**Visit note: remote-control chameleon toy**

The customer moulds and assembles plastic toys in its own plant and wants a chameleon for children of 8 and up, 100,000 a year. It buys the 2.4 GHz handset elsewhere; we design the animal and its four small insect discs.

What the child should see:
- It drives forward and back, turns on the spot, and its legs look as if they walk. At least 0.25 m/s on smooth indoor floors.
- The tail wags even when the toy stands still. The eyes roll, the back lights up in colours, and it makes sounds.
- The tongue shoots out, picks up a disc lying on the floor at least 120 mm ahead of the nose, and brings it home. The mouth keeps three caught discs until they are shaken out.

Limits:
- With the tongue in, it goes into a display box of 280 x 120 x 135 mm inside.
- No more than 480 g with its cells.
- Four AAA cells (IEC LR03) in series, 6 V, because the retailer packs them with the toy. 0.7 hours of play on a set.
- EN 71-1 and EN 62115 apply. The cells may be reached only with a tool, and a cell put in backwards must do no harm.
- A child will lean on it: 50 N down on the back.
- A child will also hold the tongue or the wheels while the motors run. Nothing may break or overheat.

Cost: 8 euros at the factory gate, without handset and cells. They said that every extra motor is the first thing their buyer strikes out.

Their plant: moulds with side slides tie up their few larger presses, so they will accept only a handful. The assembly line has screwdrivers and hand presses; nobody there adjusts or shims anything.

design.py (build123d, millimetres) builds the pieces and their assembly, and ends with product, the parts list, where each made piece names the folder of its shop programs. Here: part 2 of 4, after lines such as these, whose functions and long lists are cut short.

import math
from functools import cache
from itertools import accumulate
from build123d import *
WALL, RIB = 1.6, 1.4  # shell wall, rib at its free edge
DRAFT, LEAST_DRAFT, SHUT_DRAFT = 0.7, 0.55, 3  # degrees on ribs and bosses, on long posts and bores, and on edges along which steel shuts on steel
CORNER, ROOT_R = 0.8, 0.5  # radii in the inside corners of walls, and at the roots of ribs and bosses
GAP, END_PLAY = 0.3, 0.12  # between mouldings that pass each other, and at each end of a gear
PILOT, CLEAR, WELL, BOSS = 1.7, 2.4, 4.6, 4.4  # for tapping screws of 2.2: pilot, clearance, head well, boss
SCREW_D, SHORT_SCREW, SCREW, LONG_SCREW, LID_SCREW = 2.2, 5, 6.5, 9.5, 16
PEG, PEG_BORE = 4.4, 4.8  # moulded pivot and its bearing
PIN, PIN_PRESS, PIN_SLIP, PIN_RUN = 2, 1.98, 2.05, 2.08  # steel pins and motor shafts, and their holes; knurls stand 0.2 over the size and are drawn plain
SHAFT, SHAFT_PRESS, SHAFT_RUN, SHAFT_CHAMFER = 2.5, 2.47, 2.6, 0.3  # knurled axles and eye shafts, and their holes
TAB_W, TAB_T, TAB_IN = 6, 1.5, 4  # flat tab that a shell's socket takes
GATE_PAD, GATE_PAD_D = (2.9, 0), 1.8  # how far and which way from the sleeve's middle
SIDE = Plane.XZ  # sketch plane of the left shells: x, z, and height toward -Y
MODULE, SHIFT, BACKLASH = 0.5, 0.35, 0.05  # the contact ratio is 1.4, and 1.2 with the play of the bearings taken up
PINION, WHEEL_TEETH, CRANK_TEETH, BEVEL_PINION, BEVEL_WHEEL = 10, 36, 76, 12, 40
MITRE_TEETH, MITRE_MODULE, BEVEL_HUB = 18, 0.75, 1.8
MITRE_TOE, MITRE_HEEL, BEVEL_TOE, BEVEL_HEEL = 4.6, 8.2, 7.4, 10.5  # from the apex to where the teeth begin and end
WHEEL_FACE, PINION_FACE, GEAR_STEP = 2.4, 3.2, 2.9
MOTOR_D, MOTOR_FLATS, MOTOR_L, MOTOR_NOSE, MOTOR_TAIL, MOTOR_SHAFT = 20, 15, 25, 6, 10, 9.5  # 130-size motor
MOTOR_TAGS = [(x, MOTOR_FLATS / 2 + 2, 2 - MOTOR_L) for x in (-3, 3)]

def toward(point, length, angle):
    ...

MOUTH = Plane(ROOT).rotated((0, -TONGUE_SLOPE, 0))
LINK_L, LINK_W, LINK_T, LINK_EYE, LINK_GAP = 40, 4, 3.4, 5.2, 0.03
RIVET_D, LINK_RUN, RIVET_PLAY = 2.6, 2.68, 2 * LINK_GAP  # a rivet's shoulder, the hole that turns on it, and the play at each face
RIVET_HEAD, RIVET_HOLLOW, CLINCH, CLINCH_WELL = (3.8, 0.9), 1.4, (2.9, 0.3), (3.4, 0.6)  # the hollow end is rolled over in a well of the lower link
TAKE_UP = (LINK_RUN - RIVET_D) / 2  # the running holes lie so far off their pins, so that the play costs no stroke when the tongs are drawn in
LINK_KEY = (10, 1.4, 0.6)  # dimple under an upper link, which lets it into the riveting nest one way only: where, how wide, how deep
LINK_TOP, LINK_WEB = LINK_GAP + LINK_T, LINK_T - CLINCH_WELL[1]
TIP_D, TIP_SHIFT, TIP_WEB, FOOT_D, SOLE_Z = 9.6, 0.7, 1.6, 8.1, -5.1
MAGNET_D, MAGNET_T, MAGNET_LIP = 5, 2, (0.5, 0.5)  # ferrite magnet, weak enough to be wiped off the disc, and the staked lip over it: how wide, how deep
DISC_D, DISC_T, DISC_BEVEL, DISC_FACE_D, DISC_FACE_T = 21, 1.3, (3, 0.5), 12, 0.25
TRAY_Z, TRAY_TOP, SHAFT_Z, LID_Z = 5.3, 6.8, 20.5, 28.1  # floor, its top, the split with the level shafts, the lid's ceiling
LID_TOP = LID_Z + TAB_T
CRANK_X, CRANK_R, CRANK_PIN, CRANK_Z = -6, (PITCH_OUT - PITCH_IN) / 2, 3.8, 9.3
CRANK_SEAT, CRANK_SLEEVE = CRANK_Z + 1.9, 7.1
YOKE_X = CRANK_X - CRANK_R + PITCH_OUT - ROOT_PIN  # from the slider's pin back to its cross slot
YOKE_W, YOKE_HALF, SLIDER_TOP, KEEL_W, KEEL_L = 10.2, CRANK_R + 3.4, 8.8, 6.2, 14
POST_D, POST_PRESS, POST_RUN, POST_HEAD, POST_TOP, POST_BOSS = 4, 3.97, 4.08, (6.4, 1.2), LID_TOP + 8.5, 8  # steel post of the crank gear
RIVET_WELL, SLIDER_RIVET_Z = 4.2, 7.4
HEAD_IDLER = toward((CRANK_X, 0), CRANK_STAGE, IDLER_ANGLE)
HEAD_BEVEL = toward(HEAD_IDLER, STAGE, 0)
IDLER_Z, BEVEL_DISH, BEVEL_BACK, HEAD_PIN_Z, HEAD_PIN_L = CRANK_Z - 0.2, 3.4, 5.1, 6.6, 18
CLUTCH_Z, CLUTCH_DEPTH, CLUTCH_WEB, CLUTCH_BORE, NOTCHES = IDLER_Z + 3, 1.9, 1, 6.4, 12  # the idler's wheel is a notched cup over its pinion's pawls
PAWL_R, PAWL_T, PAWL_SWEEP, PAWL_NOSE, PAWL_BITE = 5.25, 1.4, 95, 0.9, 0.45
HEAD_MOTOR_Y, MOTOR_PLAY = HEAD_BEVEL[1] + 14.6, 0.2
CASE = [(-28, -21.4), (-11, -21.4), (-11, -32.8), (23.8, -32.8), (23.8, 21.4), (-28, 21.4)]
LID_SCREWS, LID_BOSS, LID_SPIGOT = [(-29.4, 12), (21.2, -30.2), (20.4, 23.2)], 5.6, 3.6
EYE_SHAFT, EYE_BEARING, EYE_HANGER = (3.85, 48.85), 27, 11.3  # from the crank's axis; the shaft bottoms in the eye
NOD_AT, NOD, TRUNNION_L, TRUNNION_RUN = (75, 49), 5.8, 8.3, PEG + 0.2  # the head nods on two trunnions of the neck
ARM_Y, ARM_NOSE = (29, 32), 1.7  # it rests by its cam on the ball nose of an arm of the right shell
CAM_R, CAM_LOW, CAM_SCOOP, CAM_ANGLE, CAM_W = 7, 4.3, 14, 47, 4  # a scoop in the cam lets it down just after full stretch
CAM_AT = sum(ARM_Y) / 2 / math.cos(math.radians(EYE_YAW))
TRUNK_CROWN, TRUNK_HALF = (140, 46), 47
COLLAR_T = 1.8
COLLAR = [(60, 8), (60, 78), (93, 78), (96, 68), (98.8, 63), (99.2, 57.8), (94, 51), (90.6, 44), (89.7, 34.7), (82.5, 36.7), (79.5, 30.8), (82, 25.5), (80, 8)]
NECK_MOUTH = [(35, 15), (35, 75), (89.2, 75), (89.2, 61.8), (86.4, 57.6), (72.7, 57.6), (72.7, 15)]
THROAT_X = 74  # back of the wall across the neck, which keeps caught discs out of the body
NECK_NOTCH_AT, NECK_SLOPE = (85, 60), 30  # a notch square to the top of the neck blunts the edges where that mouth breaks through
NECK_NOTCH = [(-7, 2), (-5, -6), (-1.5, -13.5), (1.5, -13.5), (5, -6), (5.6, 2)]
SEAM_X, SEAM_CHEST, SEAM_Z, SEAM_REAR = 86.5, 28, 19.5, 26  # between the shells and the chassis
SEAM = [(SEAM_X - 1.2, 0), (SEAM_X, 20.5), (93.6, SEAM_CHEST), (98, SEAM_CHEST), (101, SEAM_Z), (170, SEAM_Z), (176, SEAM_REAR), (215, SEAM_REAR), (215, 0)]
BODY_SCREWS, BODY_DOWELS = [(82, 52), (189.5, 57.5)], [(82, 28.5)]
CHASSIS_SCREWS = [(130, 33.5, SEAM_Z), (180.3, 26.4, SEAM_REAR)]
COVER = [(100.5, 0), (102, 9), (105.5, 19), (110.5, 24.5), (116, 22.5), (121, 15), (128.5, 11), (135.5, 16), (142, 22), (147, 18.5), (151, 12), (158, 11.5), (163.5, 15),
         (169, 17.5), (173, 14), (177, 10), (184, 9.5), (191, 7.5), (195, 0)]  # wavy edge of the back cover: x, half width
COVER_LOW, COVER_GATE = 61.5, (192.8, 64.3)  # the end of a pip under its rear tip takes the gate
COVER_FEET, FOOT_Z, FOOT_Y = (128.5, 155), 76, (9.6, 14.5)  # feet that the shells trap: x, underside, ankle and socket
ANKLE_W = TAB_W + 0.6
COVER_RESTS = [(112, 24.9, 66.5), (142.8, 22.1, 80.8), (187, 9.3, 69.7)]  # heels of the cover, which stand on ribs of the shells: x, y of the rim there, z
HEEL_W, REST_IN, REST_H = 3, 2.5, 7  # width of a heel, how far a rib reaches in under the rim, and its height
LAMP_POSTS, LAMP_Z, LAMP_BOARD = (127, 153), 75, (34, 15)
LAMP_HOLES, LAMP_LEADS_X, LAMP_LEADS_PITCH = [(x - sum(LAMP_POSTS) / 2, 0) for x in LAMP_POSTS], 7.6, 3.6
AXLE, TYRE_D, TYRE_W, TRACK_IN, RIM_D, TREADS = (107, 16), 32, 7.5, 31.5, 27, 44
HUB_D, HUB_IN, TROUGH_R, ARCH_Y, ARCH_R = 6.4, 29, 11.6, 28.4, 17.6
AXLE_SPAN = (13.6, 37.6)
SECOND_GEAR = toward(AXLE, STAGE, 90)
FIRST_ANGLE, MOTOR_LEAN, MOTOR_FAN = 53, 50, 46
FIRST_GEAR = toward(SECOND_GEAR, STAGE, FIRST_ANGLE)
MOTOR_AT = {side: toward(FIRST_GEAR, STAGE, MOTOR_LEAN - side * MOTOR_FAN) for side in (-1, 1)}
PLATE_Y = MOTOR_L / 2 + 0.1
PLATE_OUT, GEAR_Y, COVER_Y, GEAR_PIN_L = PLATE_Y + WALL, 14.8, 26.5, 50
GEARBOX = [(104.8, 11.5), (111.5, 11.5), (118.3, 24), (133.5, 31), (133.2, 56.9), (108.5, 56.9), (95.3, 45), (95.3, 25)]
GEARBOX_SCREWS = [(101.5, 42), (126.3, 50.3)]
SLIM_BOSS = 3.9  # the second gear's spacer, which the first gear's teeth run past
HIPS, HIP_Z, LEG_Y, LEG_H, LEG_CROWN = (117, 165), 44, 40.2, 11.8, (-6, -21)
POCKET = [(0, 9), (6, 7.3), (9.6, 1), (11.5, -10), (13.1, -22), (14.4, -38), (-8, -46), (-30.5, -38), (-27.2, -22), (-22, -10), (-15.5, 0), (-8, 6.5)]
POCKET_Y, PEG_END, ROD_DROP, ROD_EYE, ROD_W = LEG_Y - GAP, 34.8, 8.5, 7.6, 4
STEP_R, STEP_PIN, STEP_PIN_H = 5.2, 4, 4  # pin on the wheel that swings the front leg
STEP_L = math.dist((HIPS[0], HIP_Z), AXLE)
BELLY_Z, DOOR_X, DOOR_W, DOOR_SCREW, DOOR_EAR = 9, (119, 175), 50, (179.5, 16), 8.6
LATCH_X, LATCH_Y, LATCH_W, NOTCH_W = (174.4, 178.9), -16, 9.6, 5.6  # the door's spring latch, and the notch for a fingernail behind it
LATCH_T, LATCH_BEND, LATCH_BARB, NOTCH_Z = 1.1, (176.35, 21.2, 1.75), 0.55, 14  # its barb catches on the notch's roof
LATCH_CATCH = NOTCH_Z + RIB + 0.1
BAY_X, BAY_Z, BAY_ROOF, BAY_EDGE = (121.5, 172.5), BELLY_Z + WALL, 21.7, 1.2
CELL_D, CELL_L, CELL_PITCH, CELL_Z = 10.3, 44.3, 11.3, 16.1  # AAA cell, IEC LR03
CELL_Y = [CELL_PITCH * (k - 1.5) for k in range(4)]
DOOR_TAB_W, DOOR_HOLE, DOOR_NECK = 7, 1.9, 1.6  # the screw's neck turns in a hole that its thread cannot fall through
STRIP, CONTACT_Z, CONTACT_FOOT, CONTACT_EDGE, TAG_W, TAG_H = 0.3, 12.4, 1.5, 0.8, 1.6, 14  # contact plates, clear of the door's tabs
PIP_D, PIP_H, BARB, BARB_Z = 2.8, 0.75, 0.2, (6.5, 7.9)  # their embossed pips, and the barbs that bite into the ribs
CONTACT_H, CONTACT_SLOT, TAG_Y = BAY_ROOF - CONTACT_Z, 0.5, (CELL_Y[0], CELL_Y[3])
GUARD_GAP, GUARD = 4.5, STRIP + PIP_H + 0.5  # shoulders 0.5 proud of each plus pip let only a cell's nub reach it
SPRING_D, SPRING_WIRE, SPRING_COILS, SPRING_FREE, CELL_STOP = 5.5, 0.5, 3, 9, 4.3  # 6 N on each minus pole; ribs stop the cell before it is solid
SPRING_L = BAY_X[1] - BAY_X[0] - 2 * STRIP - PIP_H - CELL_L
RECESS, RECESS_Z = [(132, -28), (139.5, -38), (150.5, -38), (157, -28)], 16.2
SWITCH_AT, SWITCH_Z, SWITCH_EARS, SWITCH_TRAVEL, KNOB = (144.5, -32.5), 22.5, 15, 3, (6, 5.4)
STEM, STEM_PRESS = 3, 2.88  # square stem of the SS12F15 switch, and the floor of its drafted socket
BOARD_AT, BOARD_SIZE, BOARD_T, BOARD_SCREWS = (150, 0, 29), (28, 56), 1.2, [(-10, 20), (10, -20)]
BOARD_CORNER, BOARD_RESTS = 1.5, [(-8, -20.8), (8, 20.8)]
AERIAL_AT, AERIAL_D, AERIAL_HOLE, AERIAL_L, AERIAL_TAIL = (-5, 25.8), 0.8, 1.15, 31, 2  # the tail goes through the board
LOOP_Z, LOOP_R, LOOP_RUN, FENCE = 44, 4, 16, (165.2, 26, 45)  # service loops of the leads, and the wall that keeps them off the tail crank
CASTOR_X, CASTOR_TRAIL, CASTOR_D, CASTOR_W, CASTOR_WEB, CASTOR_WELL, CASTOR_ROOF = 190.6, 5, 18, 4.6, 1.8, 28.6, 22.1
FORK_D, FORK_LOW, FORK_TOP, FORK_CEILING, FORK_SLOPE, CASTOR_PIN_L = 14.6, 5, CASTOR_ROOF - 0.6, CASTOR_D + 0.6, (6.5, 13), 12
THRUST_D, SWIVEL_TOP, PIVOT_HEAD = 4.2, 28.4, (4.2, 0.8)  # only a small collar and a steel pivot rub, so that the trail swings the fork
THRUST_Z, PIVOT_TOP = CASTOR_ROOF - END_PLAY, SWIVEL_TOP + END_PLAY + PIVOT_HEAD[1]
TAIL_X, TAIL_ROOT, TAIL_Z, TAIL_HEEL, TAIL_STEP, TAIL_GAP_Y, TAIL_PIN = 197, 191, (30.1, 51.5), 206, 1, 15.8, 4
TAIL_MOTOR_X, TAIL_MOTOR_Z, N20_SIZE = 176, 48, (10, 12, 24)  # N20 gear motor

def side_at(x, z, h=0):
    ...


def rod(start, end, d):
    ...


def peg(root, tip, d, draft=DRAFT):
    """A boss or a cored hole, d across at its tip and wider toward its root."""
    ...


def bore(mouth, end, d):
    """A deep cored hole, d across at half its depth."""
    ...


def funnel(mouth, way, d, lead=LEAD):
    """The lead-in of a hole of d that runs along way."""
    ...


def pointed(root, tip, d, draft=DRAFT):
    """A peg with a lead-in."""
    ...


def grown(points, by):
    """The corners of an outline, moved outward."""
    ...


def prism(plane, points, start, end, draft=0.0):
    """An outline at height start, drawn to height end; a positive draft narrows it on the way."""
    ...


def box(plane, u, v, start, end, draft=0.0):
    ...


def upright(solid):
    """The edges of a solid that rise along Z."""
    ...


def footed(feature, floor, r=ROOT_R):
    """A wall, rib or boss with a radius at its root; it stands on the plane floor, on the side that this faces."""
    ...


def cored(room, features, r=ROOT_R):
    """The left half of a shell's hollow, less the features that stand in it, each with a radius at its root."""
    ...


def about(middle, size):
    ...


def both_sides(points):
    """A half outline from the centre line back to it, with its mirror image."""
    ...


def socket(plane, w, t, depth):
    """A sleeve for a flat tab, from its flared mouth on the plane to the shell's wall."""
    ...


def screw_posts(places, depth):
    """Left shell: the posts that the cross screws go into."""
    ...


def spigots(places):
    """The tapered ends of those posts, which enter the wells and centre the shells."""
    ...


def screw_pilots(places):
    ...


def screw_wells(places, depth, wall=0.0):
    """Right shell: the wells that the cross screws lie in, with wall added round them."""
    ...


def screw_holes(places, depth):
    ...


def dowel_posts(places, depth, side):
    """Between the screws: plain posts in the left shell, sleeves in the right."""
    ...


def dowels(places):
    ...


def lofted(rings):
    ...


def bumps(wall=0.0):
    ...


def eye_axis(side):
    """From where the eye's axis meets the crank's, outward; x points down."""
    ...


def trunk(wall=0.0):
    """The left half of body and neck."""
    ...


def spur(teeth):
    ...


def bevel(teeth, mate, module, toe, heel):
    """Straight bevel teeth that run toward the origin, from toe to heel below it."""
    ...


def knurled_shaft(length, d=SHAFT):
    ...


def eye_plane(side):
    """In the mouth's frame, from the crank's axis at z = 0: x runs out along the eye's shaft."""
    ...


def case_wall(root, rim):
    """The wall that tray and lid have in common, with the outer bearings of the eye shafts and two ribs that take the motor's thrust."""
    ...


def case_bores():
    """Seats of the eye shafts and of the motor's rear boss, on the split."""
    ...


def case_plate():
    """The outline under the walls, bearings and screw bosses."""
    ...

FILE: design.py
def make_gear_lid():
    motor_x, ceiling, top = HEAD_BEVEL[0], Plane((0, 0, LID_Z), z_dir=(0, 0, -1)), Plane.XY.offset(LID_TOP)
    with BuildPart() as lid:
        with BuildSketch(Plane.XY.offset(LID_Z)):
            add(case_plate())
        extrude(amount=TAB_T)
        add(case_wall(LID_Z, SHAFT_Z))
        add([footed(peg((*p, LID_Z), (*p, SHAFT_Z), LID_BOSS), ceiling) for p in LID_SCREWS])
        add([footed(peg((*p, LID_Z), (*p, end), BOSS + 0.4), ceiling) for p, end in ((HEAD_IDLER, SHAFT_Z - 1.2), (HEAD_BEVEL, SHAFT_Z - BEVEL_DISH + END_PLAY))])
        add(box(Plane.XY, (HEAD_IDLER[0] - 3.2, HEAD_IDLER[0] - 1.3), about(HEAD_IDLER[1], 2.6), CLUTCH_Z + CLUTCH_DEPTH + CLUTCH_WEB + END_PLAY, LID_Z, -DRAFT))  # holds the clutch down
        front, back, side = CASE[0][0] + 0.5, CASE[3][0] - 0.5, CASE[4][1] - 0.5  # gussets lead the post's moment to the walls
        lengthwise = [(front, LID_TOP), (front + 0.1, LID_TOP + 1), (CRANK_X - 3, POST_TOP), (CRANK_X + 5, POST_TOP), (CRANK_X + 13, LID_TOP + 2), (back - 0.1, LID_TOP + 1), (back, LID_TOP)]
        crosswise = [(-side, LID_TOP), (0.1 - side, LID_TOP + 1), (-3, POST_TOP), (3, POST_TOP), (side - 0.1, LID_TOP + 1), (side, LID_TOP)]
        gussets = [prism(SIDE, lengthwise, -9, 9) & box(Plane.XY, about(0, 70), about(y, 1.2), POST_TOP + 1, LID_TOP, -DRAFT) for y in about(0, POST_D + RIB)]
        gussets.append(prism(Plane.YZ, crosswise, -20, 20) & box(Plane.XY, about(CRANK_X, 1.2), about(0, 70), POST_TOP + 1, LID_TOP, -DRAFT))
        add(footed(peg((CRANK_X, 0, LID_TOP), (CRANK_X, 0, POST_TOP + RIB), POST_BOSS) + gussets, top))
        add([footed(box(eye_plane(side), (EYE_HANGER, EYE_HANGER + RIB), about(0, 6.4), SHAFT_Z - 2, LID_Z, -DRAFT), ceiling) for side in (-1, 1)])
        fork = footed(box(Plane.XY, about(motor_x, 11), (HEAD_MOTOR_Y - 0.15 - RIB, HEAD_MOTOR_Y - 0.15), SHAFT_Z - 2.5, LID_Z, -DRAFT), ceiling)  # for the motor's nose
        add(fork - box(Plane.XY, about(motor_x, MOTOR_D), (HEAD_MOTOR_Y - 0.04, HEAD_MOTOR_Y + 1), SHAFT_Z, LID_Z))
        holes = [*case_bores(), rod((motor_x, HEAD_MOTOR_Y - 3, SHAFT_Z), (motor_x, HEAD_MOTOR_Y, SHAFT_Z), MOTOR_NOSE + 0.1)]
        holes += [box(Plane.XY, about(motor_x, MOTOR_NOSE + 0.1), (HEAD_MOTOR_Y - 3, HEAD_MOTOR_Y), SHAFT_Z - 3, SHAFT_Z)]
        holes += [box(eye_plane(side), about(EYE_HANGER, 5), about(0, SHAFT_RUN), SHAFT_Z - 3, SHAFT_Z) for side in (-1, 1)]
        holes += [box(Plane.XY, about(motor_x, 10), about(HEAD_MOTOR_Y - MOTOR_TAGS[0][2], 4), LID_Z - 1, LID_TOP)]  # window for its tags
        holes += [bore((*p, SHAFT_Z), (*p, LID_TOP), CLEAR + 0.05) for p in LID_SCREWS]
        holes += [peg((*p, SHAFT_Z), (*p, SHAFT_Z + 1.7), LID_SPIGOT - 0.04, 2) for p in LID_SCREWS]  # the spigots grip, and keep the case shut until it is screwed
        holes += [peg((*p, SHAFT_Z - 4), (*p, HEAD_PIN_Z + HEAD_PIN_L + 0.1), PIN, LEAST_DRAFT) for p in (HEAD_IDLER, HEAD_BEVEL)]
        holes += [rod((CRANK_X, 0, LID_Z), (CRANK_X, 0, POST_TOP - 4), POST_PRESS), peg((CRANK_X, 0, POST_TOP - 4), (CRANK_X, 0, POST_TOP), POST_PRESS - 0.08, LEAST_DRAFT)]
        add(holes, mode=Mode.SUBTRACT)
    return lid.part


def make_crank_post():
    """Drawn from the bottom of its head, which carries the crank gear; the knurled end bottoms in the lid."""
    head_d, head_t = POST_HEAD
    with BuildPart() as post:
        Cylinder(POST_D / 2, POST_TOP - CRANK_SEAT + END_PLAY + head_t, align=(Align.CENTER, Align.CENTER, Align.MIN))
        chamfer(post.edges().sort_by(Axis.Z)[-1], SHAFT_CHAMFER)
        Cylinder(head_d / 2, head_t, align=(Align.CENTER, Align.CENTER, Align.MIN))
    return post.part


def make_slider():
    """Drawn from its pin: a keel in the tray's slot, and a yoke for the crank pin."""
    with BuildPart() as slider:
        with BuildSketch(Plane.XY.offset(TRAY_TOP + 0.1)):
            with Locations(((YOKE_X - KEEL_L - 0.8) / 2, 0)):
                SlotOverall(YOKE_X + KEEL_L + 0.8, KEEL_W + 1.6)
            with Locations((YOKE_X, 0)):
                RectangleRounded(YOKE_W, 2 * YOKE_HALF, 1.5)
                SlotCenterToCenter(2 * CRANK_R + 0.4, CRANK_PIN + 0.15, rotation=90, mode=Mode.SUBTRACT)
        extrude(amount=SLIDER_TOP - TRAY_TOP - 0.1)
        chamfer(slider.faces().sort_by(Axis.Z)[-1].inner_wires()[0].edges(), GAP)
        with BuildSketch(Plane.XY.offset(TRAY_Z)):
            with Locations(((KEEL_W / 2 - KEEL_L) / 2, 0)):
                SlotOverall(KEEL_L + KEEL_W / 2, KEEL_W)
        extrude(amount=TAB_T + 0.1)
        add(rod((0, 0, TRAY_Z), (0, 0, LINK_TOP + RIVET_PLAY), LINK_EYE))
        with Locations((0, 0, SLIDER_TOP)):
            CounterBoreHole(LINK_RUN / 2, RIVET_WELL / 2, SLIDER_TOP - SLIDER_RIVET_Z)
    return slider.part


def make_crank_gear():
    """Spur teeth, the crank pin below them and the eyes' mitre above, on one sleeve."""
    pitch = MITRE_MODULE * MITRE_TEETH / 2
    with BuildPart() as mitre:
        add(Pos(0, 0, SHAFT_Z) * bevel(MITRE_TEETH, MITRE_TEETH, MITRE_MODULE, MITRE_TOE, SHAFT_Z - CRANK_Z - WHEEL_FACE))
        add(rod((0, 0, 0), (0, 0, SHAFT_Z), 2 * pitch + 0.6), mode=Mode.INTERSECT)
    with BuildPart() as gear:
        extrude(Pos(0, 0, CRANK_Z) * spur(CRANK_TEETH), WHEEL_FACE, dir=(0, 0, 1))
        add([mitre.part, peg((0, 0, CRANK_SEAT), (0, 0, LID_Z - GAP), CRANK_SLEEVE - 0.2, LEAST_DRAFT), rod((-CRANK_R, 0, CRANK_Z), (-CRANK_R, 0, TRAY_TOP + GAP), CRANK_PIN)])
        chamfer(gear.edges().sort_by(Axis.Z)[0], GAP)
        add([peg((0, 0, LID_Z), (0, 0, CRANK_SEAT), POST_RUN, LEAST_DRAFT), rod((0, 0, CRANK_Z), (0, 0, CRANK_SEAT), POST_HEAD[0] + 0.6)], mode=Mode.SUBTRACT)
    return gear.part


def make_eye_mitre():
    """Drawn from the apex of its cone, as are the other bevel gears."""
    pitch = MITRE_MODULE * MITRE_TEETH / 2
    with BuildPart() as gear:
        add(bevel(MITRE_TEETH, MITRE_TEETH, MITRE_MODULE, MITRE_TOE, MITRE_HEEL))
        add(rod((0, 0, 0), (0, 0, -20), 2 * pitch + 0.6), mode=Mode.INTERSECT)
        add(rod((0, 0, -pitch), (0, 0, GAP - EYE_HANGER), 5.4))
        add([rod((0, 0, 0), (0, 0, -20), SHAFT_PRESS), funnel((0, 0, GAP - EYE_HANGER), (0, 0, 1), SHAFT_PRESS, GAP)], mode=Mode.SUBTRACT)
    return gear.part


def make_bevel_gear():
    pitch = MODULE * BEVEL_WHEEL / 2
    with BuildPart() as gear:
        add(bevel(BEVEL_WHEEL, BEVEL_PINION, MODULE, 1.5, BEVEL_BACK))
        add(rod((0, 0, 0), (0, 0, -20), 2 * pitch + 0.3), mode=Mode.INTERSECT)
        add(rod((0, 0, 0), (0, 0, -BEVEL_DISH), 2 * BEVEL_TOE - 0.6), mode=Mode.SUBTRACT)
        extrude(Pos(0, 0, -BEVEL_BACK) * spur(PINION), PINION_FACE, dir=(0, 0, -1))
        add(rod((0, 0, 0), (0, 0, -20), PIN_RUN), mode=Mode.SUBTRACT)
    return gear.part


def make_bevel_pinion():
    with BuildPart() as gear:
        add(bevel(BEVEL_PINION, BEVEL_WHEEL, MODULE, BEVEL_TOE, BEVEL_HEEL))
        add(rod((0, 0, -BEVEL_HEEL), (0, 0, -BEVEL_HEEL - BEVEL_HUB), 7.6))
        add([rod((0, 0, 0), (0, 0, -20), PIN_PRESS), funnel((0, 0, -BEVEL_HEEL - BEVEL_HUB), (0, 0, 1), PIN_PRESS, GAP)], mode=Mode.SUBTRACT)
    return gear.part


def make_clutch_pinion():
    """Drawn from the underside of its two spring pawls, which lie unstrained in the cup's notches. The cup turns clockwise and pulls each nose away from its spoke."""
    spoke = PAWL_SWEEP + 10
    with BuildPart() as gear:
        with BuildSketch():
            with BuildLine():
                CenterArc((0, 0), PAWL_R, 0, spoke)
            trace(line_width=PAWL_T)
            with Locations(toward((0, 0), (PAWL_R + PAWL_T / 2 - 0.1) / 2, spoke)):
                Rectangle(PAWL_R + PAWL_T / 2 - 0.1, 1.8, rotation=spoke)
            with Locations((CLUTCH_BORE + PAWL_BITE - PAWL_NOSE, 0)):
                Circle(PAWL_NOSE)
        pawl = extrude(amount=CLUTCH_DEPTH - 0.1)
        add(pawl.rotate(Axis.Z, 180))
        add(rod((0, 0, 0), (0, 0, CLUTCH_DEPTH - 0.1), 6.6))
        extrude(spur(PINION), CLUTCH_Z - IDLER_Z, dir=(0, 0, -1))
        add(rod((0, 0, -5), (0, 0, 5), PIN_RUN), mode=Mode.SUBTRACT)
    return gear.part


def make_clutch_wheel():
    """Drawn from its open side."""
    with BuildPart() as gear:
        extrude(spur(WHEEL_TEETH), CLUTCH_DEPTH + CLUTCH_WEB, dir=(0, 0, 1))
        with BuildSketch():
            Circle(CLUTCH_BORE)
            with PolarLocations(CLUTCH_BORE + PAWL_BITE - PAWL_NOSE, NOTCHES):
                Circle(PAWL_NOSE + 0.06)
        extrude(amount=CLUTCH_DEPTH, mode=Mode.SUBTRACT)
        add(rod((0, 0, 0), (0, 0, 5), PIN_RUN), mode=Mode.SUBTRACT)
    return gear.part


# ================================================================ tongue
def link(pins, upper, tip=False, take_up=(0, 0, 0)):
    """A flat link with its pins along X; the wide eye of a tip stands a little aside, clear of the next link when folded."""
    with BuildPart() as bar:
        add(box(Plane.XY, (pins[0], pins[-1]), about(0, LINK_W), 0, LINK_T, DRAFT))
        add([peg((x, 0, 0), (x, 0, LINK_T), LINK_EYE - 0.08) for x in pins])
        if tip:
            add(peg((0, TIP_SHIFT, 0), (0, TIP_SHIFT, LINK_T), TIP_D - 0.08))
        with Locations([(x + way * TAKE_UP, 0, LINK_T) for x, way in zip(pins, take_up)]):
            if upper:
                Hole(LINK_RUN / 2)
            else:
                CounterBoreHole(PIN / 2, CLINCH_WELL[0] / 2, CLINCH_WELL[1])
    return bar.part


def link_key():
    x, d, depth = LINK_KEY
    return peg((x, 0, 0), (x, 0, depth), d, SHUT_DRAFT)


def make_upper_link():
    """Its +X end points to the root."""
    with BuildPart() as bar:
        add(link((-LINK_L / 2, 0, LINK_L / 2), upper=True, take_up=(-1, 1, -1)))
        add(link_key(), mode=Mode.SUBTRACT)
    return bar.part


def make_lower_link():
    return link((-LINK_L / 2, 0, LINK_L / 2), upper=False)


def make_root_link():
    return link((0, LINK_L / 2), upper=True, take_up=(-1, 1))


def make_lower_root_link():
    return link((0, LINK_L / 2), upper=False)


def make_tip_link():
    return link((0, LINK_L / 2), upper=True, tip=True)


def make_magnet_link(staked=True):
    """The lower tip link; its rounded foot takes the rivet's end and the magnet, over which a collar is staked hot."""
    (reach, lip), sole, pocket = MAGNET_LIP, -SOLE_Z - LINK_GAP, MAGNET_D + 0.06
    with BuildPart() as bar:
        add(link((0, LINK_L / 2), upper=False, tip=True))
        add(peg((0, 0, LINK_T), (0, 0, sole), FOOT_D))
        fillet(bar.edges().sort_by(Axis.Z)[-1], 0.95)
        add([rod((0, 0, TIP_WEB), (0, 0, sole), RIVET_WELL), rod((0, 0, sole - lip - MAGNET_T), (0, 0, sole - lip), pocket)], mode=Mode.SUBTRACT)
        if staked:
            add(rod((0, 0, sole - lip), (0, 0, sole), pocket - 2 * reach), mode=Mode.SUBTRACT)
        else:
            add(peg((0, 0, sole), (0, 0, sole + lip * (pocket - reach) / (pocket + reach)), pocket + 2 * reach))
            add(rod((0, 0, sole - lip), (0, 0, sole + 1), pocket), mode=Mode.SUBTRACT)
    return bar.part


def rivet_outline(seat, web, clinched):
    """Semi-tubular, drawn from its shoulder. That lands on the lower link and keeps the head clear of seat, so setting it squeezes no running face."""
    (head_d, head_h), (clinch_d, clinch_t), neck, hollow = RIVET_HEAD, CLINCH, seat + LINK_GAP + RIVET_PLAY, RIVET_HOLLOW / 2
    tail = clinch_t * (clinch_d ** 2 - RIVET_HOLLOW ** 2) / (PIN ** 2 - RIVET_HOLLOW ** 2)
    end = [(hollow, -web - clinch_t), (clinch_d / 2, -web - clinch_t), (clinch_d / 2, -web), (PIN / 2, -web)] if clinched else [(hollow, -web - tail), (PIN / 2, -web - tail)]
    return [(0, neck + head_h), (0, 0.6 - web), (hollow, 0.3 - web), *end, (PIN / 2, 0), (RIVET_D / 2, 0), (RIVET_D / 2, neck), (head_d / 2, neck), (head_d / 2, neck + 0.2)]


def rivet(seat, web, clinched=True):
    with BuildPart() as pin:
        with BuildSketch(Plane.XZ):
            with BuildLine():
                shank = Polyline(*rivet_outline(seat, web, clinched))
                TangentArc(shank @ 0, shank @ 1, tangent=(1, 0))
            make_face()
        revolve()
    return pin.part


def make_link_rivet():
    return rivet(LINK_TOP, LINK_WEB)


def make_root_rivet():
    return rivet(TRAY_Z, LINK_WEB)


def make_slider_rivet():
    return rivet(SLIDER_RIVET_Z, LINK_WEB)


def make_tip_rivet():
    return rivet(LINK_TOP, TIP_WEB)


def make_disc():
    """The tongue's foot rides up the bevel of its top, and the chamfer below leads it over the lip."""
    (run, drop), r = DISC_BEVEL, DISC_D / 2
    with BuildPart() as disc:
        with BuildSketch(Plane.XZ):
            Polygon((0, 0), (r - GAP, 0), (r, GAP), (r, DISC_T - drop), (r - run, DISC_T), (0, DISC_T), align=None)
        revolve()
        with BuildSketch(Plane.XY.offset(DISC_T)):
            Circle(DISC_FACE_D / 2 + 0.1)
        extrude(amount=-DISC_FACE_T, mode=Mode.SUBTRACT)
    return disc.part


def make_disc_face():
    with BuildPart() as face:
        Cylinder(DISC_FACE_D / 2, DISC_FACE_T, align=(Align.CENTER, Align.CENTER, Align.MIN))
    return face.part


# ================================================================ body
def leg_pockets(wall=0.0):
    """The hollows in the left flank in which the legs swing."""
    rings = [[p + Vector(0, 0, h) for p in grown(POCKET, wall + (h - POCKET_Y) * 0.05)] for h in (POCKET_Y - wall, TRUNK_HALF + 5)]
    front = SIDE * lofted(rings)
    return [Pos(HIPS[0], 0, HIP_Z) * front, Pos(HIPS[1], 0, HIP_Z) * front.mirror(Plane.YZ)]


@cache
def flank(wall=0.0):
    return trunk(wall).cut(*leg_pockets(wall))


def cover_edge(grow=0.0):
    """The wavy outline of the back cover, upright and a little narrower at the top."""
    edges = [Edge.make_spline([p + Vector(0, 0, z) for p in grown(both_sides(COVER), grow + by)], periodic=True, parameters=list(range(2 * len(COVER) - 1))) for z, by in ((COVER_LOW, 0.25), (COVER_LOW + 40, -0.25))]
    return Solid.make_loft([Wire([edge]) for edge in edges], ruled=True)


def under_seam():
    """The chassis' share of the left half; the seam has its nominal height at the screws."""
    return prism(SIDE, grown(SEAM, 0.4), -2, 58, DRAFT)


def tail_window():
    low, high, y = TAIL_Z[0] - GAP, TAIL_Z[1] + 0.4, TAIL_GAP_Y
    outline = [(2, low - 0.1), (2, high + 0.1), (-7, high - 0.1), (-12.5, high - 1.3), (-y, high - 6), (-y, low + 0.3)]
    return prism(Plane.YZ, outline, TAIL_X - 2, TAIL_X + 15)


def upper_windows(grow=0.0, depth=40):
    """Openings of the left shell for the back cover and toward the head."""
    notch = prism(Plane(side_at(*NECK_NOTCH_AT)).rotated((0, -NECK_SLOPE, 0)), grown(NECK_NOTCH, grow), -3, 6)
    return [cover_edge(0.1 + grow), prism(SIDE, grown(NECK_MOUTH, grow), -2, depth, SHUT_DRAFT), notch]


def body_windows():
    """Openings of the left shell that its core forms: belly, wheel arch, back, neck and tail."""
    arch = peg(side_at(*AXLE, -2), side_at(*AXLE, 50), 2 * (ARCH_R - 0.2))
    return [under_seam(), arch, *upper_windows(), tail_window()]


def lug_pilots(below=1):
    """Pilots of the chassis screws in the left shell, formed by a slide."""
    return [rod((x, -y, z - below), (x, -y, z + SCREW - 0.5), PILOT) for x, y, z in CHASSIS_SCREWS]


def body_fittings():
    """What stands on the inside of either shell."""
    deep = TRUNK_HALF + 1
    fittings = [box(SIDE, (THROAT_X - 10, THROAT_X), (0, 90), 0, deep, -DRAFT)]
    for x, y, z in CHASSIS_SCREWS:
        fittings.append(box(SIDE, about(x, BOSS), (z - 1, z + 7.2), y - 2.6, deep, -DRAFT))
    for p in GEARBOX_SCREWS:  # pegs that enter the wells of the gear covers
        post = peg(side_at(*p, deep), side_at(*p, COVER_Y), 6.2) + pointed(side_at(*p, COVER_Y), side_at(*p, COVER_Y - 3.5), WELL - 0.1)
        fittings.append(post - peg(side_at(*p, COVER_Y - 4), side_at(*p, deep), 1.6))
    for x in HIPS:
        fittings.append(peg(side_at(x, HIP_Z, POCKET_Y), side_at(x, HIP_Z, PEG_END + 0.2), PEG_BORE + 2 * RIB))
    for x in COVER_FEET:
        fittings.append(socket(Plane(side_at(x, FOOT_Z + TAB_T / 2, FOOT_Y[1]), x_dir=(1, 0, 0), z_dir=(0, -1, 0)), TAB_W, TAB_T, 20))
    # Shelves with half sockets for the tail's pins and the tail motor
    for z in (TAIL_Z[0] - 0.9 - RIB / 2, TAIL_Z[1] + 1 + RIB / 2):
        fittings.append(box(SIDE, (TAIL_X - 3.5, TAIL_X + 12), about(z, RIB), 0, 30, -LEAST_DRAFT) - rod((TAIL_X, 0, z - 3), (TAIL_X, 0, z + 3), TAIL_PIN + GAP))
    shelves = [box(SIDE, about(TAIL_MOTOR_X, N20_SIZE[0] + 4), (z - RIB, z), 0, deep, -LEAST_DRAFT) for z in (TAIL_MOTOR_Z - 0.1, TAIL_MOTOR_Z + 12)]
    fittings.append(shelves[0] - rod((TAIL_MOTOR_X, 0, 0), (TAIL_MOTOR_X, 0, 90), 4.1))
    notch = box(SIDE, about(TAIL_MOTOR_X, N20_SIZE[0] + 0.2), (0, 90), -1, N20_SIZE[1] / 2 + 0.05, LEAST_DRAFT)
    fittings.append(shelves[1] - notch - box(SIDE, about(TAIL_MOTOR_X, N20_SIZE[0] + 1.6), (0, 90), 0, 2, 30))
    return fittings


def neck_core(grow=0.0):
    """The hollow of the post that carries a trunnion, and of the trunnion."""
    (x, z), top = NOD_AT, ARM_Y[1] - WALL + grow
    return box(SIDE, (x - 1.1 - grow, x + 1.6 + grow), about(z, 5.2 + 2 * grow), top, 0, -DRAFT) + peg(side_at(x, z, top - 1), side_at(x, z, top + TRUNNION_L), 1.8 + 2 * grow)


def nod_arm():
    """Reaches from the neck into the head, to under the cam."""
    nose = eye_axis(-1).offset(CAM_AT).origin - MOUTH.z_dir * (CAM_R + ARM_NOSE)
    plane = Plane((nose.X, 0, nose.Z), x_dir=side_at(NOD_AT[0] - nose.X, NOD_AT[1] - nose.Z), z_dir=(0, -1, 0))
    ends = [plane.to_local_coords(side_at(NOD_AT[0] - 2.2, NOD_AT[1] + z)) for z in (-3.7, 3)]
    blade = prism(plane, [(4, 1.2), (4, -1.2), *((p.X, p.Y) for p in ends), (ends[1].X - 10, 1.3)], *ARM_Y)
    with BuildPart() as finger:
        with BuildSketch(plane.offset(sum(ARM_Y) / 2)):
            with Locations((4, 0)):
                SlotCenterToCenter(8, 2 * ARM_NOSE)
            split(bisect_by=Plane.XZ)
        revolve(axis=Axis(nose, plane.x_dir))
    return blade + finger.part

@cache
def body_wall():
    """What both body shells have in common."""
    with BuildPart() as room:
        add(flank(WALL))
        add(body_fittings(), mode=Mode.SUBTRACT)
    with BuildSketch() as swing:  # room for the peg that carries the tie rod
        SlotCenterToCenter(2 * ROD_DROP * STEP_R / STEP_L + 0.4, PEG_BORE + 0.6)
    with BuildPart() as shell:
        add(trunk())
        add(trunk(-COLLAR_T) & prism(SIDE, COLLAR, -1, 40, 1.5))
        add(box(SIDE, (NOD_AT[0] - 4, NOD_AT[0] + 3), about(NOD_AT[1], 8), ARM_Y[1], 2, -DRAFT))  # post and trunnion for the head
        add(pointed(side_at(*NOD_AT, ARM_Y[1]), side_at(*NOD_AT, ARM_Y[1] + TRUNNION_L), PEG - 0.06, LEAST_DRAFT))
        for hollow in (room.part, *leg_pockets(), neck_core(), *body_windows()):
            add(hollow, mode=Mode.SUBTRACT)
        # Ribs that carry the back cover; they reach into its opening, so they come after it
        add([box(SIDE, about(x, RIB), (z - REST_H, z - 0.05), y - REST_IN, TRUNK_HALF, -DRAFT) & trunk(WALL / 2) for x, y, z in COVER_RESTS])
        holes = [rod(side_at(x, HIP_Z, PEG_END), side_at(x, HIP_Z, LEG_Y), PEG_BORE) for x in HIPS]
        holes += [Solid.extrude(SIDE.offset(PEG_END) * Pos(x, HIP_Z - ROD_DROP) * swing.face(), (0, PEG_END - LEG_Y, 0)) for x in HIPS]
        add([*holes, *lug_pilots()], mode=Mode.SUBTRACT)
    return shell.part


def body_shell(side):
    with BuildPart() as shell:
        add(body_wall())
        add([boss & trunk(WALL / 2) for boss in (screw_posts(BODY_SCREWS, 34) if side < 0 else screw_wells(BODY_SCREWS, 34, RIB))])
        add([post & trunk(WALL / 2) for post in dowel_posts(BODY_DOWELS, 30, side)])
        add([*spigots(BODY_SCREWS), *dowels(BODY_DOWELS)] if side < 0 else nod_arm())
        add(screw_pilots(BODY_SCREWS) if side < 0 else screw_holes(BODY_SCREWS, 36), mode=Mode.SUBTRACT)
        if side > 0:
            mirror(about=SIDE, mode=Mode.REPLACE)
    return shell.part


def make_body_left():
    return body_shell(-1)


def make_body_right():
    return body_shell(1)


def make_back_cover():
    """Translucent, with four bumps, four feet, six heels that stand on the shells, the posts of the lamp board and a stop over the tail motor."""
    ankle, top = (-FOOT_Y[1], -FOOT_Y[0]), 95
    posts = [peg((x, 0, top), (x, 0, LAMP_Z + BOARD_T), BOSS) for x in LAMP_POSTS]
    posts.append(peg((TAIL_MOTOR_X - 3, 0, top), (TAIL_MOTOR_X - 3, 0, TAIL_MOTOR_Z + N20_SIZE[2] + 0.1), 2.6))
    posts.append(peg((COVER_GATE[0], 0, top), side_at(*COVER_GATE), GATE_PAD_D))
    with BuildPart() as room:
        add(cored(trunk(WALL), [*posts, *(box(Plane.XY, about(x, ANKLE_W), ankle, FOOT_Z, top, -SHUT_DRAFT) for x in COVER_FEET)]))
        add([bump - posts for bump in bumps(WALL)])
    with BuildPart() as cover:
        add(trunk())
        add(bumps())
        fillet([edge for edge in cover.edges(Select.NEW) if (edge @ 0.5).Y < -0.01], ROOT_R)
        add(room.part, mode=Mode.SUBTRACT)
        add([box(Plane.XY, about(x, HEEL_W), (-y - 1, REST_IN - y), z, top, -DRAFT) & trunk(WALL / 2) for x, y, z in COVER_RESTS])
        add(cover_edge(), mode=Mode.INTERSECT)
        add([box(Plane.XY, about(x, TAB_W), (-FOOT_Y[1] - TAB_IN, ankle[1] - 0.6), FOOT_Z, FOOT_Z + TAB_T) for x in COVER_FEET])
        mirror(about=SIDE)
        add([bore((x, 0, LAMP_Z), (x, 0, LAMP_Z + SCREW + 1), PILOT) for x in LAMP_POSTS], mode=Mode.SUBTRACT)
    return cover.part


# ================================================================ chassis
def belly(wall=0.0):
    """The left half of the belly with the gearbox's trough, inside the wheel's well."""
    plan = [(SEAM_X - 5, 9), (SEAM_X - 5, -ARCH_Y), (AXLE[0] + ARCH_R, -ARCH_Y), (AXLE[0] + ARCH_R, -55), (215, -55), (215, 9)]
    with BuildSketch() as trough:
        with BuildLine():
            sole = CenterArc(AXLE, TROUGH_R - wall, 182, 176)
            Polyline(sole @ 0, sole @ 0 - (sole % 0) * 16, sole @ 1 + (sole % 1) * 16, sole @ 1)
        make_face()
    return flank(wall).fuse(SIDE * Solid.extrude(trough.face(), (0, 0, 35))) & prism(Plane.XY, grown(plan, 0.1 - wall), SEAM_CHEST + 1, 0, DRAFT)


def chassis_share():
    half = under_seam() & box(SIDE, (0, 250), (-5, 50), 0, 60)
    return half + half.mirror(SIDE)


def axle_slots(grow=0.0):
    return [box(Plane.XY, about(AXLE[0], SHAFT + 1 + 2 * grow), about(y, 6), AXLE[1] - 2 - grow, SEAM_Z + 1, -SHUT_DRAFT) for y in (-ARCH_Y, ARCH_Y)]


def door_outline(grow=0.0):
    with BuildSketch() as outline:
        with Locations((sum(DOOR_X) / 2, 0)):
            RectangleRounded(DOOR_X[1] - DOOR_X[0] + 2 * grow, DOOR_W + 2 * grow, 2.5 + grow)
        with Locations((DOOR_SCREW[0] - 4, DOOR_SCREW[1])):
            SlotCenterToCenter(8, DOOR_EAR + 2 * grow)
    return outline.sketch


def bay(wall=0.0):
    """The room of the four cells, with wall added round it."""
    u, v = (BAY_X[0] - wall, BAY_X[1] + wall), about(0, 4 * CELL_PITCH + 2 * wall)
    room = box(Plane.XY, u, v, BAY_ROOF + wall, BAY_Z, -LEAST_DRAFT)
    if wall:
        return room.fillet(BAY_EDGE, [*upright(room), *room.edges().group_by(Axis.Z)[-1]])
    return room.fillet(CORNER, [*upright(room), *room.edges().group_by(Axis.Z)[-1].filter_by(Axis.X)])


def chassis_hollows(wall=0.0):
    """Castor well, switch recess, the latch's notch and screw wells, all open downward, with wall added round them."""
    well = peg((CASTOR_X, 0, 5), (CASTOR_X, 0, CASTOR_ROOF + wall), CASTOR_WELL + 2 * wall)
    recess = prism(Plane.XY, grown(RECESS, wall), RECESS_Z + wall, 5, -2)
    hollows = [well.fillet(CORNER + wall, well.edges().group_by(Axis.Z)[-1]), recess.fillet(CORNER + wall, [*upright(recess), *recess.edges().group_by(Axis.Z)[-1]])]
    with BuildPart() as notch:
        with BuildSketch(Plane.XY.offset(NOTCH_Z + wall)):
            with Locations((LATCH_X[1] + 0.9, LATCH_Y)):
                SlotCenterToCenter(2.8, NOTCH_W + 2 * wall)
        extrude(amount=-9, taper=-DRAFT)
    hollows.append(notch.part)
    return hollows + [peg((x, side * y, 5), (x, side * y, z - WALL * (1 - wall / RIB)), WELL - 0.2 + 2 * wall) for x, y, z in CHASSIS_SCREWS for side in (-1, 1)]


def latch_window(grow=0.0):
    return box(Plane.XY, (LATCH_X[0] - 0.2 - grow, LATCH_X[1] + 0.2 + grow), about(LATCH_Y, LATCH_W + 0.4 + 2 * grow), NOTCH_Z + RIB + 0.5, 5, -SHUT_DRAFT)


def contact_ribs():
    """T-ribs on both end walls hold the plates: beside a plus pole as its shoulders, beside a spring as the cell's stops."""
    ribs, low = [], CONTACT_Z + CONTACT_FOOT + 0.2
    for end, (x, way) in enumerate(zip(BAY_X, (1, -1))):
        for k, y in enumerate(CELL_Y):
            gap, face = (GUARD_GAP, GUARD) if (k + end) % 2 else (SPRING_D + 1.4, CELL_STOP)
            stem, row = CELL_PITCH / 2 - 0.6, CELL_PITCH / 2 + 0.15
            half = [(-1, row), (-1, stem), (CONTACT_SLOT, stem), (CONTACT_SLOT, gap / 2), (face, gap / 2), (face, row)]
            ribs += [prism(Plane.XY, [(x + way * u, y + side * v) for u, v in half], low, BAY_ROOF, -LEAST_DRAFT) for side in (-1, 1)]
    return ribs


def make_chassis():
    roof, (switch_x, switch_y) = BAY_ROOF + RIB, SWITCH_AT
    top = Plane.XY.offset(roof)
    with BuildPart() as room:
        add(belly(WALL))
        end_wall = room.faces().filter_by(GeomType.PLANE).sort_by_distance(side_at(*AXLE, ARCH_Y))[0]
        fillet([edge for edge in end_wall.edges() if (edge @ 0.5).Z < SEAM_CHEST and (edge @ 0.5).X < AXLE[0] + ARCH_R], CORNER)
        add(bay(RIB), mode=Mode.SUBTRACT)
        fillet([edge for edge in room.edges(Select.NEW) if (edge @ 0.5).Y < -0.01], CORNER)
        well, *others = chassis_hollows(RIB)
        add(well, mode=Mode.SUBTRACT)
        fillet([edge for edge in room.edges(Select.NEW) if (edge @ 0.5).Y < -0.01], ROOT_R)
        mirror(about=SIDE)
        add(others, mode=Mode.SUBTRACT)
        for (x, y, z), way in zip(CHASSIS_SCREWS, (180, 55)):  # webs join the wells to the nearest wall
            add([Pos(x, side * y) * Rot(0, 0, side * way) * box(Plane.XY, (0, 7), about(0, WELL + 1.6), z + 1, 5, -DRAFT) for side in (-1, 1)], mode=Mode.SUBTRACT)
        add(peg((*DOOR_SCREW, 5), (*DOOR_SCREW, BAY_Z + 7.5), BOSS + 0.4), mode=Mode.SUBTRACT)
        add([Pos(*DOOR_SCREW) * Rot(0, 0, way) * box(Plane.XY, (0, reach), about(0, 2), BAY_Z + 7, 5, -DRAFT) for way, reach in ((35, 9), (-55, 4.2))], mode=Mode.SUBTRACT)  # its ties
    with BuildPart() as fittings:
        ceiling = Plane((0, 0, BAY_ROOF), z_dir=(0, 0, -1))
        ribs = [footed(box(Plane.XY, (BAY_X[0] + 6, BAY_X[1] - 6), about(y * CELL_PITCH, 1.2), BAY_ROOF - 2.8, BAY_ROOF), ceiling) for y in (-1, 0, 1)]
        add(bay())
        add([*ribs, *contact_ribs()], mode=Mode.SUBTRACT)
    with BuildPart() as chassis:
        add(belly())
        mirror(about=SIDE)
        with BuildSketch(Plane.XY.offset(BELLY_Z)):
            with Locations((sum(DOOR_X) / 2, 0)):
                RectangleRounded(DOOR_X[1] - DOOR_X[0] + 2 * RIB, DOOR_W + 2 * RIB, 3.5)
        extrude(amount=6, taper=-2)
        add(peg((*DOOR_SCREW, BAY_Z + 3), (*DOOR_SCREW, BAY_Z), DOOR_EAR - 0.6))
        add(room.part, mode=Mode.SUBTRACT)
        add(chassis_share(), mode=Mode.INTERSECT)
        posts = [footed(peg((BOARD_AT[0] + x, y, roof), (BOARD_AT[0] + x, y, BOARD_AT[2]), d), top) for places, d in ((BOARD_SCREWS, BOSS), (BOARD_RESTS, 2.4)) for x, y in places]
        posts += [peg((x, switch_y, RECESS_Z + 1), (x, switch_y, SWITCH_Z), BOSS) for x in about(switch_x, SWITCH_EARS)]
        swivel = footed(peg((CASTOR_X, 0, CASTOR_ROOF + 1), (CASTOR_X, 0, SWIVEL_TOP), SHAFT_RUN + 2.4), Plane.XY.offset(CASTOR_ROOF + RIB))
        add([bay(RIB), *posts, swivel])
        add(footed(box(Plane.XY, about(FENCE[0], 1.2), about(0, FENCE[1]), FENCE[2], roof, -LEAST_DRAFT), top))
        add([fittings.part, *chassis_hollows()], mode=Mode.SUBTRACT)
        with BuildSketch(Plane.XY.offset(BAY_Z)):
            add(door_outline(0.15))
        extrude(amount=-3, mode=Mode.SUBTRACT)
        holes = [rod((CASTOR_X, 0, 15), (CASTOR_X, 0, 30), SHAFT_RUN), funnel((CASTOR_X, 0, SWIVEL_TOP), (0, 0, -1), SHAFT_RUN, GAP), latch_window(), rod((*DOOR_SCREW, 5), (*DOOR_SCREW, BAY_Z + 6), PILOT)]
        holes += [rod((x, side * y, z - 3), (x, side * y, z + 1), CLEAR) for x, y, z in CHASSIS_SCREWS for side in (-1, 1)]
        holes += [rod((BOARD_AT[0] + x, y, roof), (BOARD_AT[0] + x, y, BOARD_AT[2]), PILOT) for x, y in BOARD_SCREWS]
        holes += [rod((x, switch_y, SWITCH_Z - SHORT_SCREW - 0.1), (x, switch_y, SWITCH_Z), PILOT) for x in about(switch_x, SWITCH_EARS)]
        holes += [box(Plane.XY, about(switch_x, KNOB[0] + SWITCH_TRAVEL), about(switch_y, KNOB[1] + 0.5), RECESS_Z - 1, RECESS_Z + 3)]
        holes += [box(Plane.XY, (BAY_X[1] - 1.1, BAY_X[1]), about(y, TAG_W + 0.4), BAY_ROOF, roof + 1) for y in TAG_Y]
        holes += [box(Plane.XY, (DOOR_X[0] - 1.8, BAY_X[0] + 1), about(y, DOOR_TAB_W + 0.6), BAY_Z, BAY_Z + 2) for y in (-CELL_PITCH, CELL_PITCH)]
        add([*holes, *axle_slots()], mode=Mode.SUBTRACT)
    return chassis.part


def latch_width(grow=0.0, w=LATCH_W):
    return box(Plane.XY, (LATCH_X[0] - 2, LATCH_X[1] + 3), about(LATCH_Y, w + 2 * grow), BAY_Z, 25, SHUT_DRAFT)


def door_latch():
    """A hairpin spring that rises from the door's edge; a fingernail pushes its free leg forward."""
    (front, back), (x, z, r), catch = LATCH_X, LATCH_BEND, LATCH_CATCH
    with BuildPart() as latch:
        with BuildSketch(SIDE):
            with BuildLine():
                outer, inner = CenterArc((x, z), r, 0, 180), CenterArc((x, z), r - LATCH_T, 0, 180)
                Polyline(outer @ 1, (front, BAY_Z), (front + LATCH_T, BAY_Z), inner @ 1)
                Polyline(outer @ 0, (back, catch), (back - 0.06, BAY_Z), (back - LATCH_T + 0.02, BAY_Z), (back - LATCH_T - 0.04, catch), inner @ 0)
            make_face()
        extrude(amount=DOOR_W, both=True)
        add(latch_width(), mode=Mode.INTERSECT)
        tip = back + 0.2 + LATCH_BARB
        add(prism(SIDE, [(back - 0.6, catch), (tip, catch), (tip, catch + 0.4), (back - 0.6, catch + 3.3)], -DOOR_W, DOOR_W) & latch_width(w=NOTCH_W - 0.6))
        add(box(Plane.XY, (front, front + LATCH_T), about(LATCH_Y, LATCH_W), BELLY_Z, BAY_Z))
    return latch.part


def make_battery_door():
    heel = DOOR_X[0] + 1.4
    with BuildPart() as door:
        with BuildSketch(Plane.XY.offset(BELLY_Z)):
            add(door_outline())
            with Locations(DOOR_SCREW):
                Circle(DOOR_HOLE / 2, mode=Mode.SUBTRACT)
        extrude(amount=WALL)
        with BuildSketch(SIDE):  # two tabs hook over the chassis at the front
            Polygon((DOOR_X[0], BAY_Z), (heel, BAY_Z), (heel, BAY_Z + 1.5), (DOOR_X[0] - 1.4, BAY_Z + 1.5), (DOOR_X[0] - 1.4, BAY_Z + 0.25), (DOOR_X[0], BAY_Z + 0.25), align=None)
        tab = extrude(amount=DOOR_TAB_W / 2, both=True, mode=Mode.PRIVATE)
        with Locations((0, -CELL_PITCH), (0, CELL_PITCH)):
            add(tab)
        add([box(Plane.XY, (BAY_X[0] + 5, BAY_X[1] - 1.5), about(k * CELL_PITCH, 1.2), BAY_Z + 2.3, BAY_Z, -DRAFT) for k in (-1, 0, 1)])  # ribs between the cells
        add(door_latch())
    return door.part


def contact_flat(cells):
    """The corners of a contact plate and the middles of its pips; a bridge is slit for the rib between its cells, a single one ends in a solder tag."""
    half, pips = cells * CELL_PITCH / 2 - CONTACT_EDGE, [(CELL_PITCH * (k - (cells - 1) / 2), CELL_Z - CONTACT_Z) for k in range(cells)]
    middle = [(CONTACT_EDGE, CONTACT_H), (CONTACT_EDGE, CONTACT_FOOT)] if cells > 1 else [(TAG_W / 2, CONTACT_H), (TAG_W / 2, TAG_H)]
    right = [(half, 0), (half, BARB_Z[0]), (half + BARB, BARB_Z[0]), (half, BARB_Z[1]), (half, CONTACT_H), *middle]
    return right + [(-x, y) for x, y in right[::-1]], pips


def contact(cells):
    outline, pips = contact_flat(cells)
    with BuildPart() as plate:
        with BuildSketch():
            Polygon(*outline, align=None)
        extrude(amount=STRIP)
        add([peg((*p, STRIP), (*p, STRIP + PIP_H), PIP_D, 45) for p in pips])
        add([peg((*p, 0), (*p, PIP_H), PIP_D, 45) for p in pips], mode=Mode.SUBTRACT)
    return plate.part


def make_cell_spring():
    with BuildPart() as spring:
        Cylinder(SPRING_D / 2, SPRING_L, align=(Align.CENTER, Align.CENTER, Align.MIN))
        Hole(SPRING_D / 2 - SPRING_WIRE)
    return spring.part


def make_bridge_contact():
    return contact(2)


def make_terminal():
    return contact(1)


def make_switch_slider():
    """A ribbed knob on the switch's stem; its flange lies on the floor of the recess."""
    floor = RECESS_Z + RIB + 0.2
    with BuildPart() as knob:
        add(box(Plane.XY, about(0, KNOB[0]), about(0, KNOB[1] + 1.2), floor, floor + 1.2))
        add(box(Plane.XY, about(0, KNOB[0]), about(0, KNOB[1]), floor, floor - 4, DRAFT))
        add(box(Plane.XY, about(0, KNOB[0]), about(0, KNOB[1]), floor + 1.2, SWITCH_Z - 0.2, DRAFT))
        add(box(Plane.XY, about(0, STEM_PRESS), about(0, STEM_PRESS), floor - 2.4, SWITCH_Z, -LEAST_DRAFT), mode=Mode.SUBTRACT)
        with Locations(Plane(origin=(0, 0, floor - 4.3), z_dir=(0, 1, 0), x_dir=(1, 0, 0))):
            with GridLocations(1.4, 1, 4, 1):
                Cylinder(0.6, KNOB[1] + 1, mode=Mode.SUBTRACT)
    return knob.part


def fork_slope():
    """What is taken off the back of the castor's fork."""
    (x, z), run = FORK_SLOPE, FORK_D / 2 + 0.5
    return prism(SIDE, [(x, FORK_TOP), (CASTOR_TRAIL + run, FORK_TOP), (CASTOR_TRAIL + run, z)], -run, run)


def make_castor_fork():
    """Drawn from the foot of its swivel axis."""
    with BuildPart() as fork:
        add(peg((CASTOR_TRAIL, 0, FORK_TOP), (CASTOR_TRAIL, 0, FORK_LOW), FORK_D - 0.4))
        fillet(fork.edges().group_by(Axis.Z)[0], 4)
        add(box(Plane.XY, about(0, 30), about(0, CASTOR_W + 1), FORK_CEILING, 0, -DRAFT), mode=Mode.SUBTRACT)
        add(fork_slope(), mode=Mode.SUBTRACT)
        add(rod((0, 0, FORK_TOP), (0, 0, THRUST_Z), THRUST_D))
        add([rod((0, 0, FORK_CEILING), (0, 0, THRUST_Z), PIN_PRESS), rod((CASTOR_TRAIL, -10, CASTOR_D / 2), (CASTOR_TRAIL, 10, CASTOR_D / 2), PIN_PRESS)], mode=Mode.SUBTRACT)
    return fork.part


def make_castor_pivot():
    """Drawn from the top of its head; the knurled end is pressed into the fork up to the shoulder."""
    head_d, head_t = PIVOT_HEAD
    with BuildPart() as pivot:
        add([rod((0, 0, 0), (0, 0, head_t), head_d), rod((0, 0, 0), (0, 0, PIVOT_TOP - THRUST_Z), SHAFT), rod((0, 0, 0), (0, 0, PIVOT_TOP - FORK_CEILING), PIN)])
        chamfer(pivot.edges().sort_by(Axis.Z)[-1], SHAFT_CHAMFER)
    return pivot.part


def make_castor_pin():
    """Knurled at the end that goes in last."""
    return knurled_shaft(CASTOR_PIN_L, PIN)


def make_castor_wheel():
    with BuildPart() as wheel:
        with BuildSketch(Plane.XZ):
            r, w, hub = CASTOR_D / 2, CASTOR_W / 2, CASTOR_W / 2 + 0.35
            with BuildLine():
                Polyline((PIN / 2 + 0.1, 0), (PIN / 2 + 0.1, hub), (2.6, hub), (2.8, CASTOR_WEB / 2), (r - 2.2, CASTOR_WEB / 2), (r - 2, w), (r - 0.8, w))
                TangentArc((r - 0.8, w), (r, 0), tangent=(1, -1.2))
                mirror(about=Plane.XZ)
            make_face()
        revolve()
    return wheel.part


def board(size, holes, aerial=None):
    with BuildPart() as plate:
        with BuildSketch():
            RectangleRounded(*size, BOARD_CORNER)
            with Locations(holes):
                Circle(CLEAR / 2, mode=Mode.SUBTRACT)
            if aerial:
                with Locations(aerial):
                    Circle(AERIAL_HOLE / 2, mode=Mode.SUBTRACT)
        extrude(amount=BOARD_T)
    return plate.part


def make_main_board():
    return board(BOARD_SIZE, BOARD_SCREWS, AERIAL_AT)


def make_lamp_board():
    return board(LAMP_BOARD, LAMP_HOLES)


# ================================================================ wheel drive
def gearbox_outline(grow=0.0):
    with BuildSketch() as outline:
        Polygon(*grown(GEARBOX, grow), align=None)
        fillet(outline.vertices(), 4 + grow)
    return outline.sketch


def motor_plate(side):
    """Carries its own motor's nose, the other motor's rear boss and the inner bearing of its axle. The left one has the posts."""
    with BuildPart() as plate:
        with BuildSketch(SIDE.offset(PLATE_Y)):
            add(gearbox_outline(0.2))
        extrude(amount=WALL)
        spacers = [(FIRST_GEAR, GEAR_Y, BOSS), (SECOND_GEAR, GEAR_Y + GEAR_STEP, SLIM_BOSS), (AXLE, GEAR_Y + GEAR_STEP, SHAFT + 3)]
        add([peg(side_at(*p, PLATE_OUT), side_at(*p, top - END_PLAY), d) for p, top, d in spacers])
        if side < 0:
            add([peg(side_at(*p, PLATE_Y), side_at(*p, -PLATE_Y), BOSS, LEAST_DRAFT) for p in GEARBOX_SCREWS])
        between = Plane(side_at(*((a + b) / 2 for a, b in zip(*MOTOR_AT.values()))), x_dir=side_at(*toward((0, 0), 1, MOTOR_LEAN)), z_dir=(0, -1, 0))
        add(box(between, about(0, 11), about(0, math.dist(*MOTOR_AT.values()) - MOTOR_FLATS - 0.1), PLATE_Y, PLATE_Y - 6, DRAFT))  # keeps both motors from turning
        holes = [rod(side_at(*p, PLATE_Y), side_at(*p, COVER_Y), PIN_SLIP) for p in (FIRST_GEAR, SECOND_GEAR)]
        holes += [rod(side_at(*MOTOR_AT[way * side], PLATE_Y), side_at(*MOTOR_AT[way * side], COVER_Y), d + 0.1) for way, d in ((1, MOTOR_NOSE), (-1, MOTOR_TAIL))]
        holes += [rod(side_at(*AXLE, AXLE_SPAN[0] - 0.1), side_at(*AXLE, COVER_Y), SHAFT_RUN)]
        for p in GEARBOX_SCREWS:
            holes += [bore(side_at(*p, PLATE_OUT), side_at(*p, PLATE_OUT - LONG_SCREW), PILOT), bore(side_at(*p, -PLATE_Y), side_at(*p, SCREW + 1 - PLATE_Y), PILOT)] if side < 0 else [rod(side_at(*p), side_at(*p, COVER_Y), CLEAR)]
        add(holes, mode=Mode.SUBTRACT)
        if side > 0:
            mirror(about=SIDE, mode=Mode.REPLACE)
    return plate.part


def make_motor_plate_left():
    return motor_plate(-1)


def make_motor_plate_right():
    return motor_plate(1)


def cover_wells(wall=0.0):
    return [peg(side_at(*p, COVER_Y), side_at(*p, PLATE_OUT + WALL * (1 - wall / RIB)), WELL - 0.1 + 2 * wall) for p in GEARBOX_SCREWS]


def gearbox_case(grow=0.0, floor=0.0):
    return extrude(SIDE.offset(PLATE_OUT) * gearbox_outline(0.2 + grow), COVER_Y - PLATE_OUT - floor, dir=(0, -1, 0), taper=DRAFT)


def axle_notch(grow=0.0):
    """Where the axle gear dips out of its cover into the trough."""
    return peg(side_at(*AXLE, PLATE_OUT), side_at(*AXLE, COVER_Y - WALL + grow), 2 * (TROUGH_R - WALL + grow), SHUT_DRAFT)


def gear_cover(side):
    case, room, floor = gearbox_case(), gearbox_case(-RIB, WALL), Plane(side_at(0, 0, COVER_Y - WALL), z_dir=(0, 1, 0))
    room = room.fillet(CORNER, room.edges().group_by(Axis.Y)[0])
    with BuildPart() as cover:
        add(case)
        add([room, axle_notch()], mode=Mode.SUBTRACT)
        gear_end = GEAR_Y + WHEEL_FACE + PINION_FACE + END_PLAY
        bosses = [peg(side_at(*p, COVER_Y - 1), side_at(*p, end), BOSS + 0.4) for p, end in ((FIRST_GEAR, gear_end), (SECOND_GEAR, gear_end + GEAR_STEP))]
        add([footed(boss, floor) for boss in (*cover_wells(RIB), *bosses)])
        holes = [*cover_wells(), *(rod(side_at(*p), side_at(*p, COVER_Y), CLEAR) for p in GEARBOX_SCREWS), rod(side_at(*AXLE), side_at(*AXLE, COVER_Y), SHAFT_RUN)]
        add([*holes, *(rod(side_at(*p), side_at(*p, GEAR_PIN_L / 2 + 0.3), PIN_SLIP) for p in (FIRST_GEAR, SECOND_GEAR))], mode=Mode.SUBTRACT)
        if side > 0:
            mirror(about=SIDE, mode=Mode.REPLACE)
    return cover.part


def make_gear_cover_left():
    return gear_cover(-1)


def make_gear_cover_right():
    return gear_cover(1)


def make_motor_pinion():
    with BuildPart() as gear:
        extrude(spur(PINION), PINION_FACE + 0.8, dir=(0, 0, 1))
        Hole(PIN_PRESS / 2)
        add(funnel((0, 0, 0), (0, 0, 1), PIN_PRESS, 0.2), mode=Mode.SUBTRACT)
    return gear.part


def make_compound_gear():
    with BuildPart() as gear:
        extrude(spur(WHEEL_TEETH), WHEEL_FACE, dir=(0, 0, 1))
        extrude(spur(PINION), WHEEL_FACE + PINION_FACE, dir=(0, 0, 1))
        Hole(PIN_RUN / 2)
    return gear.part
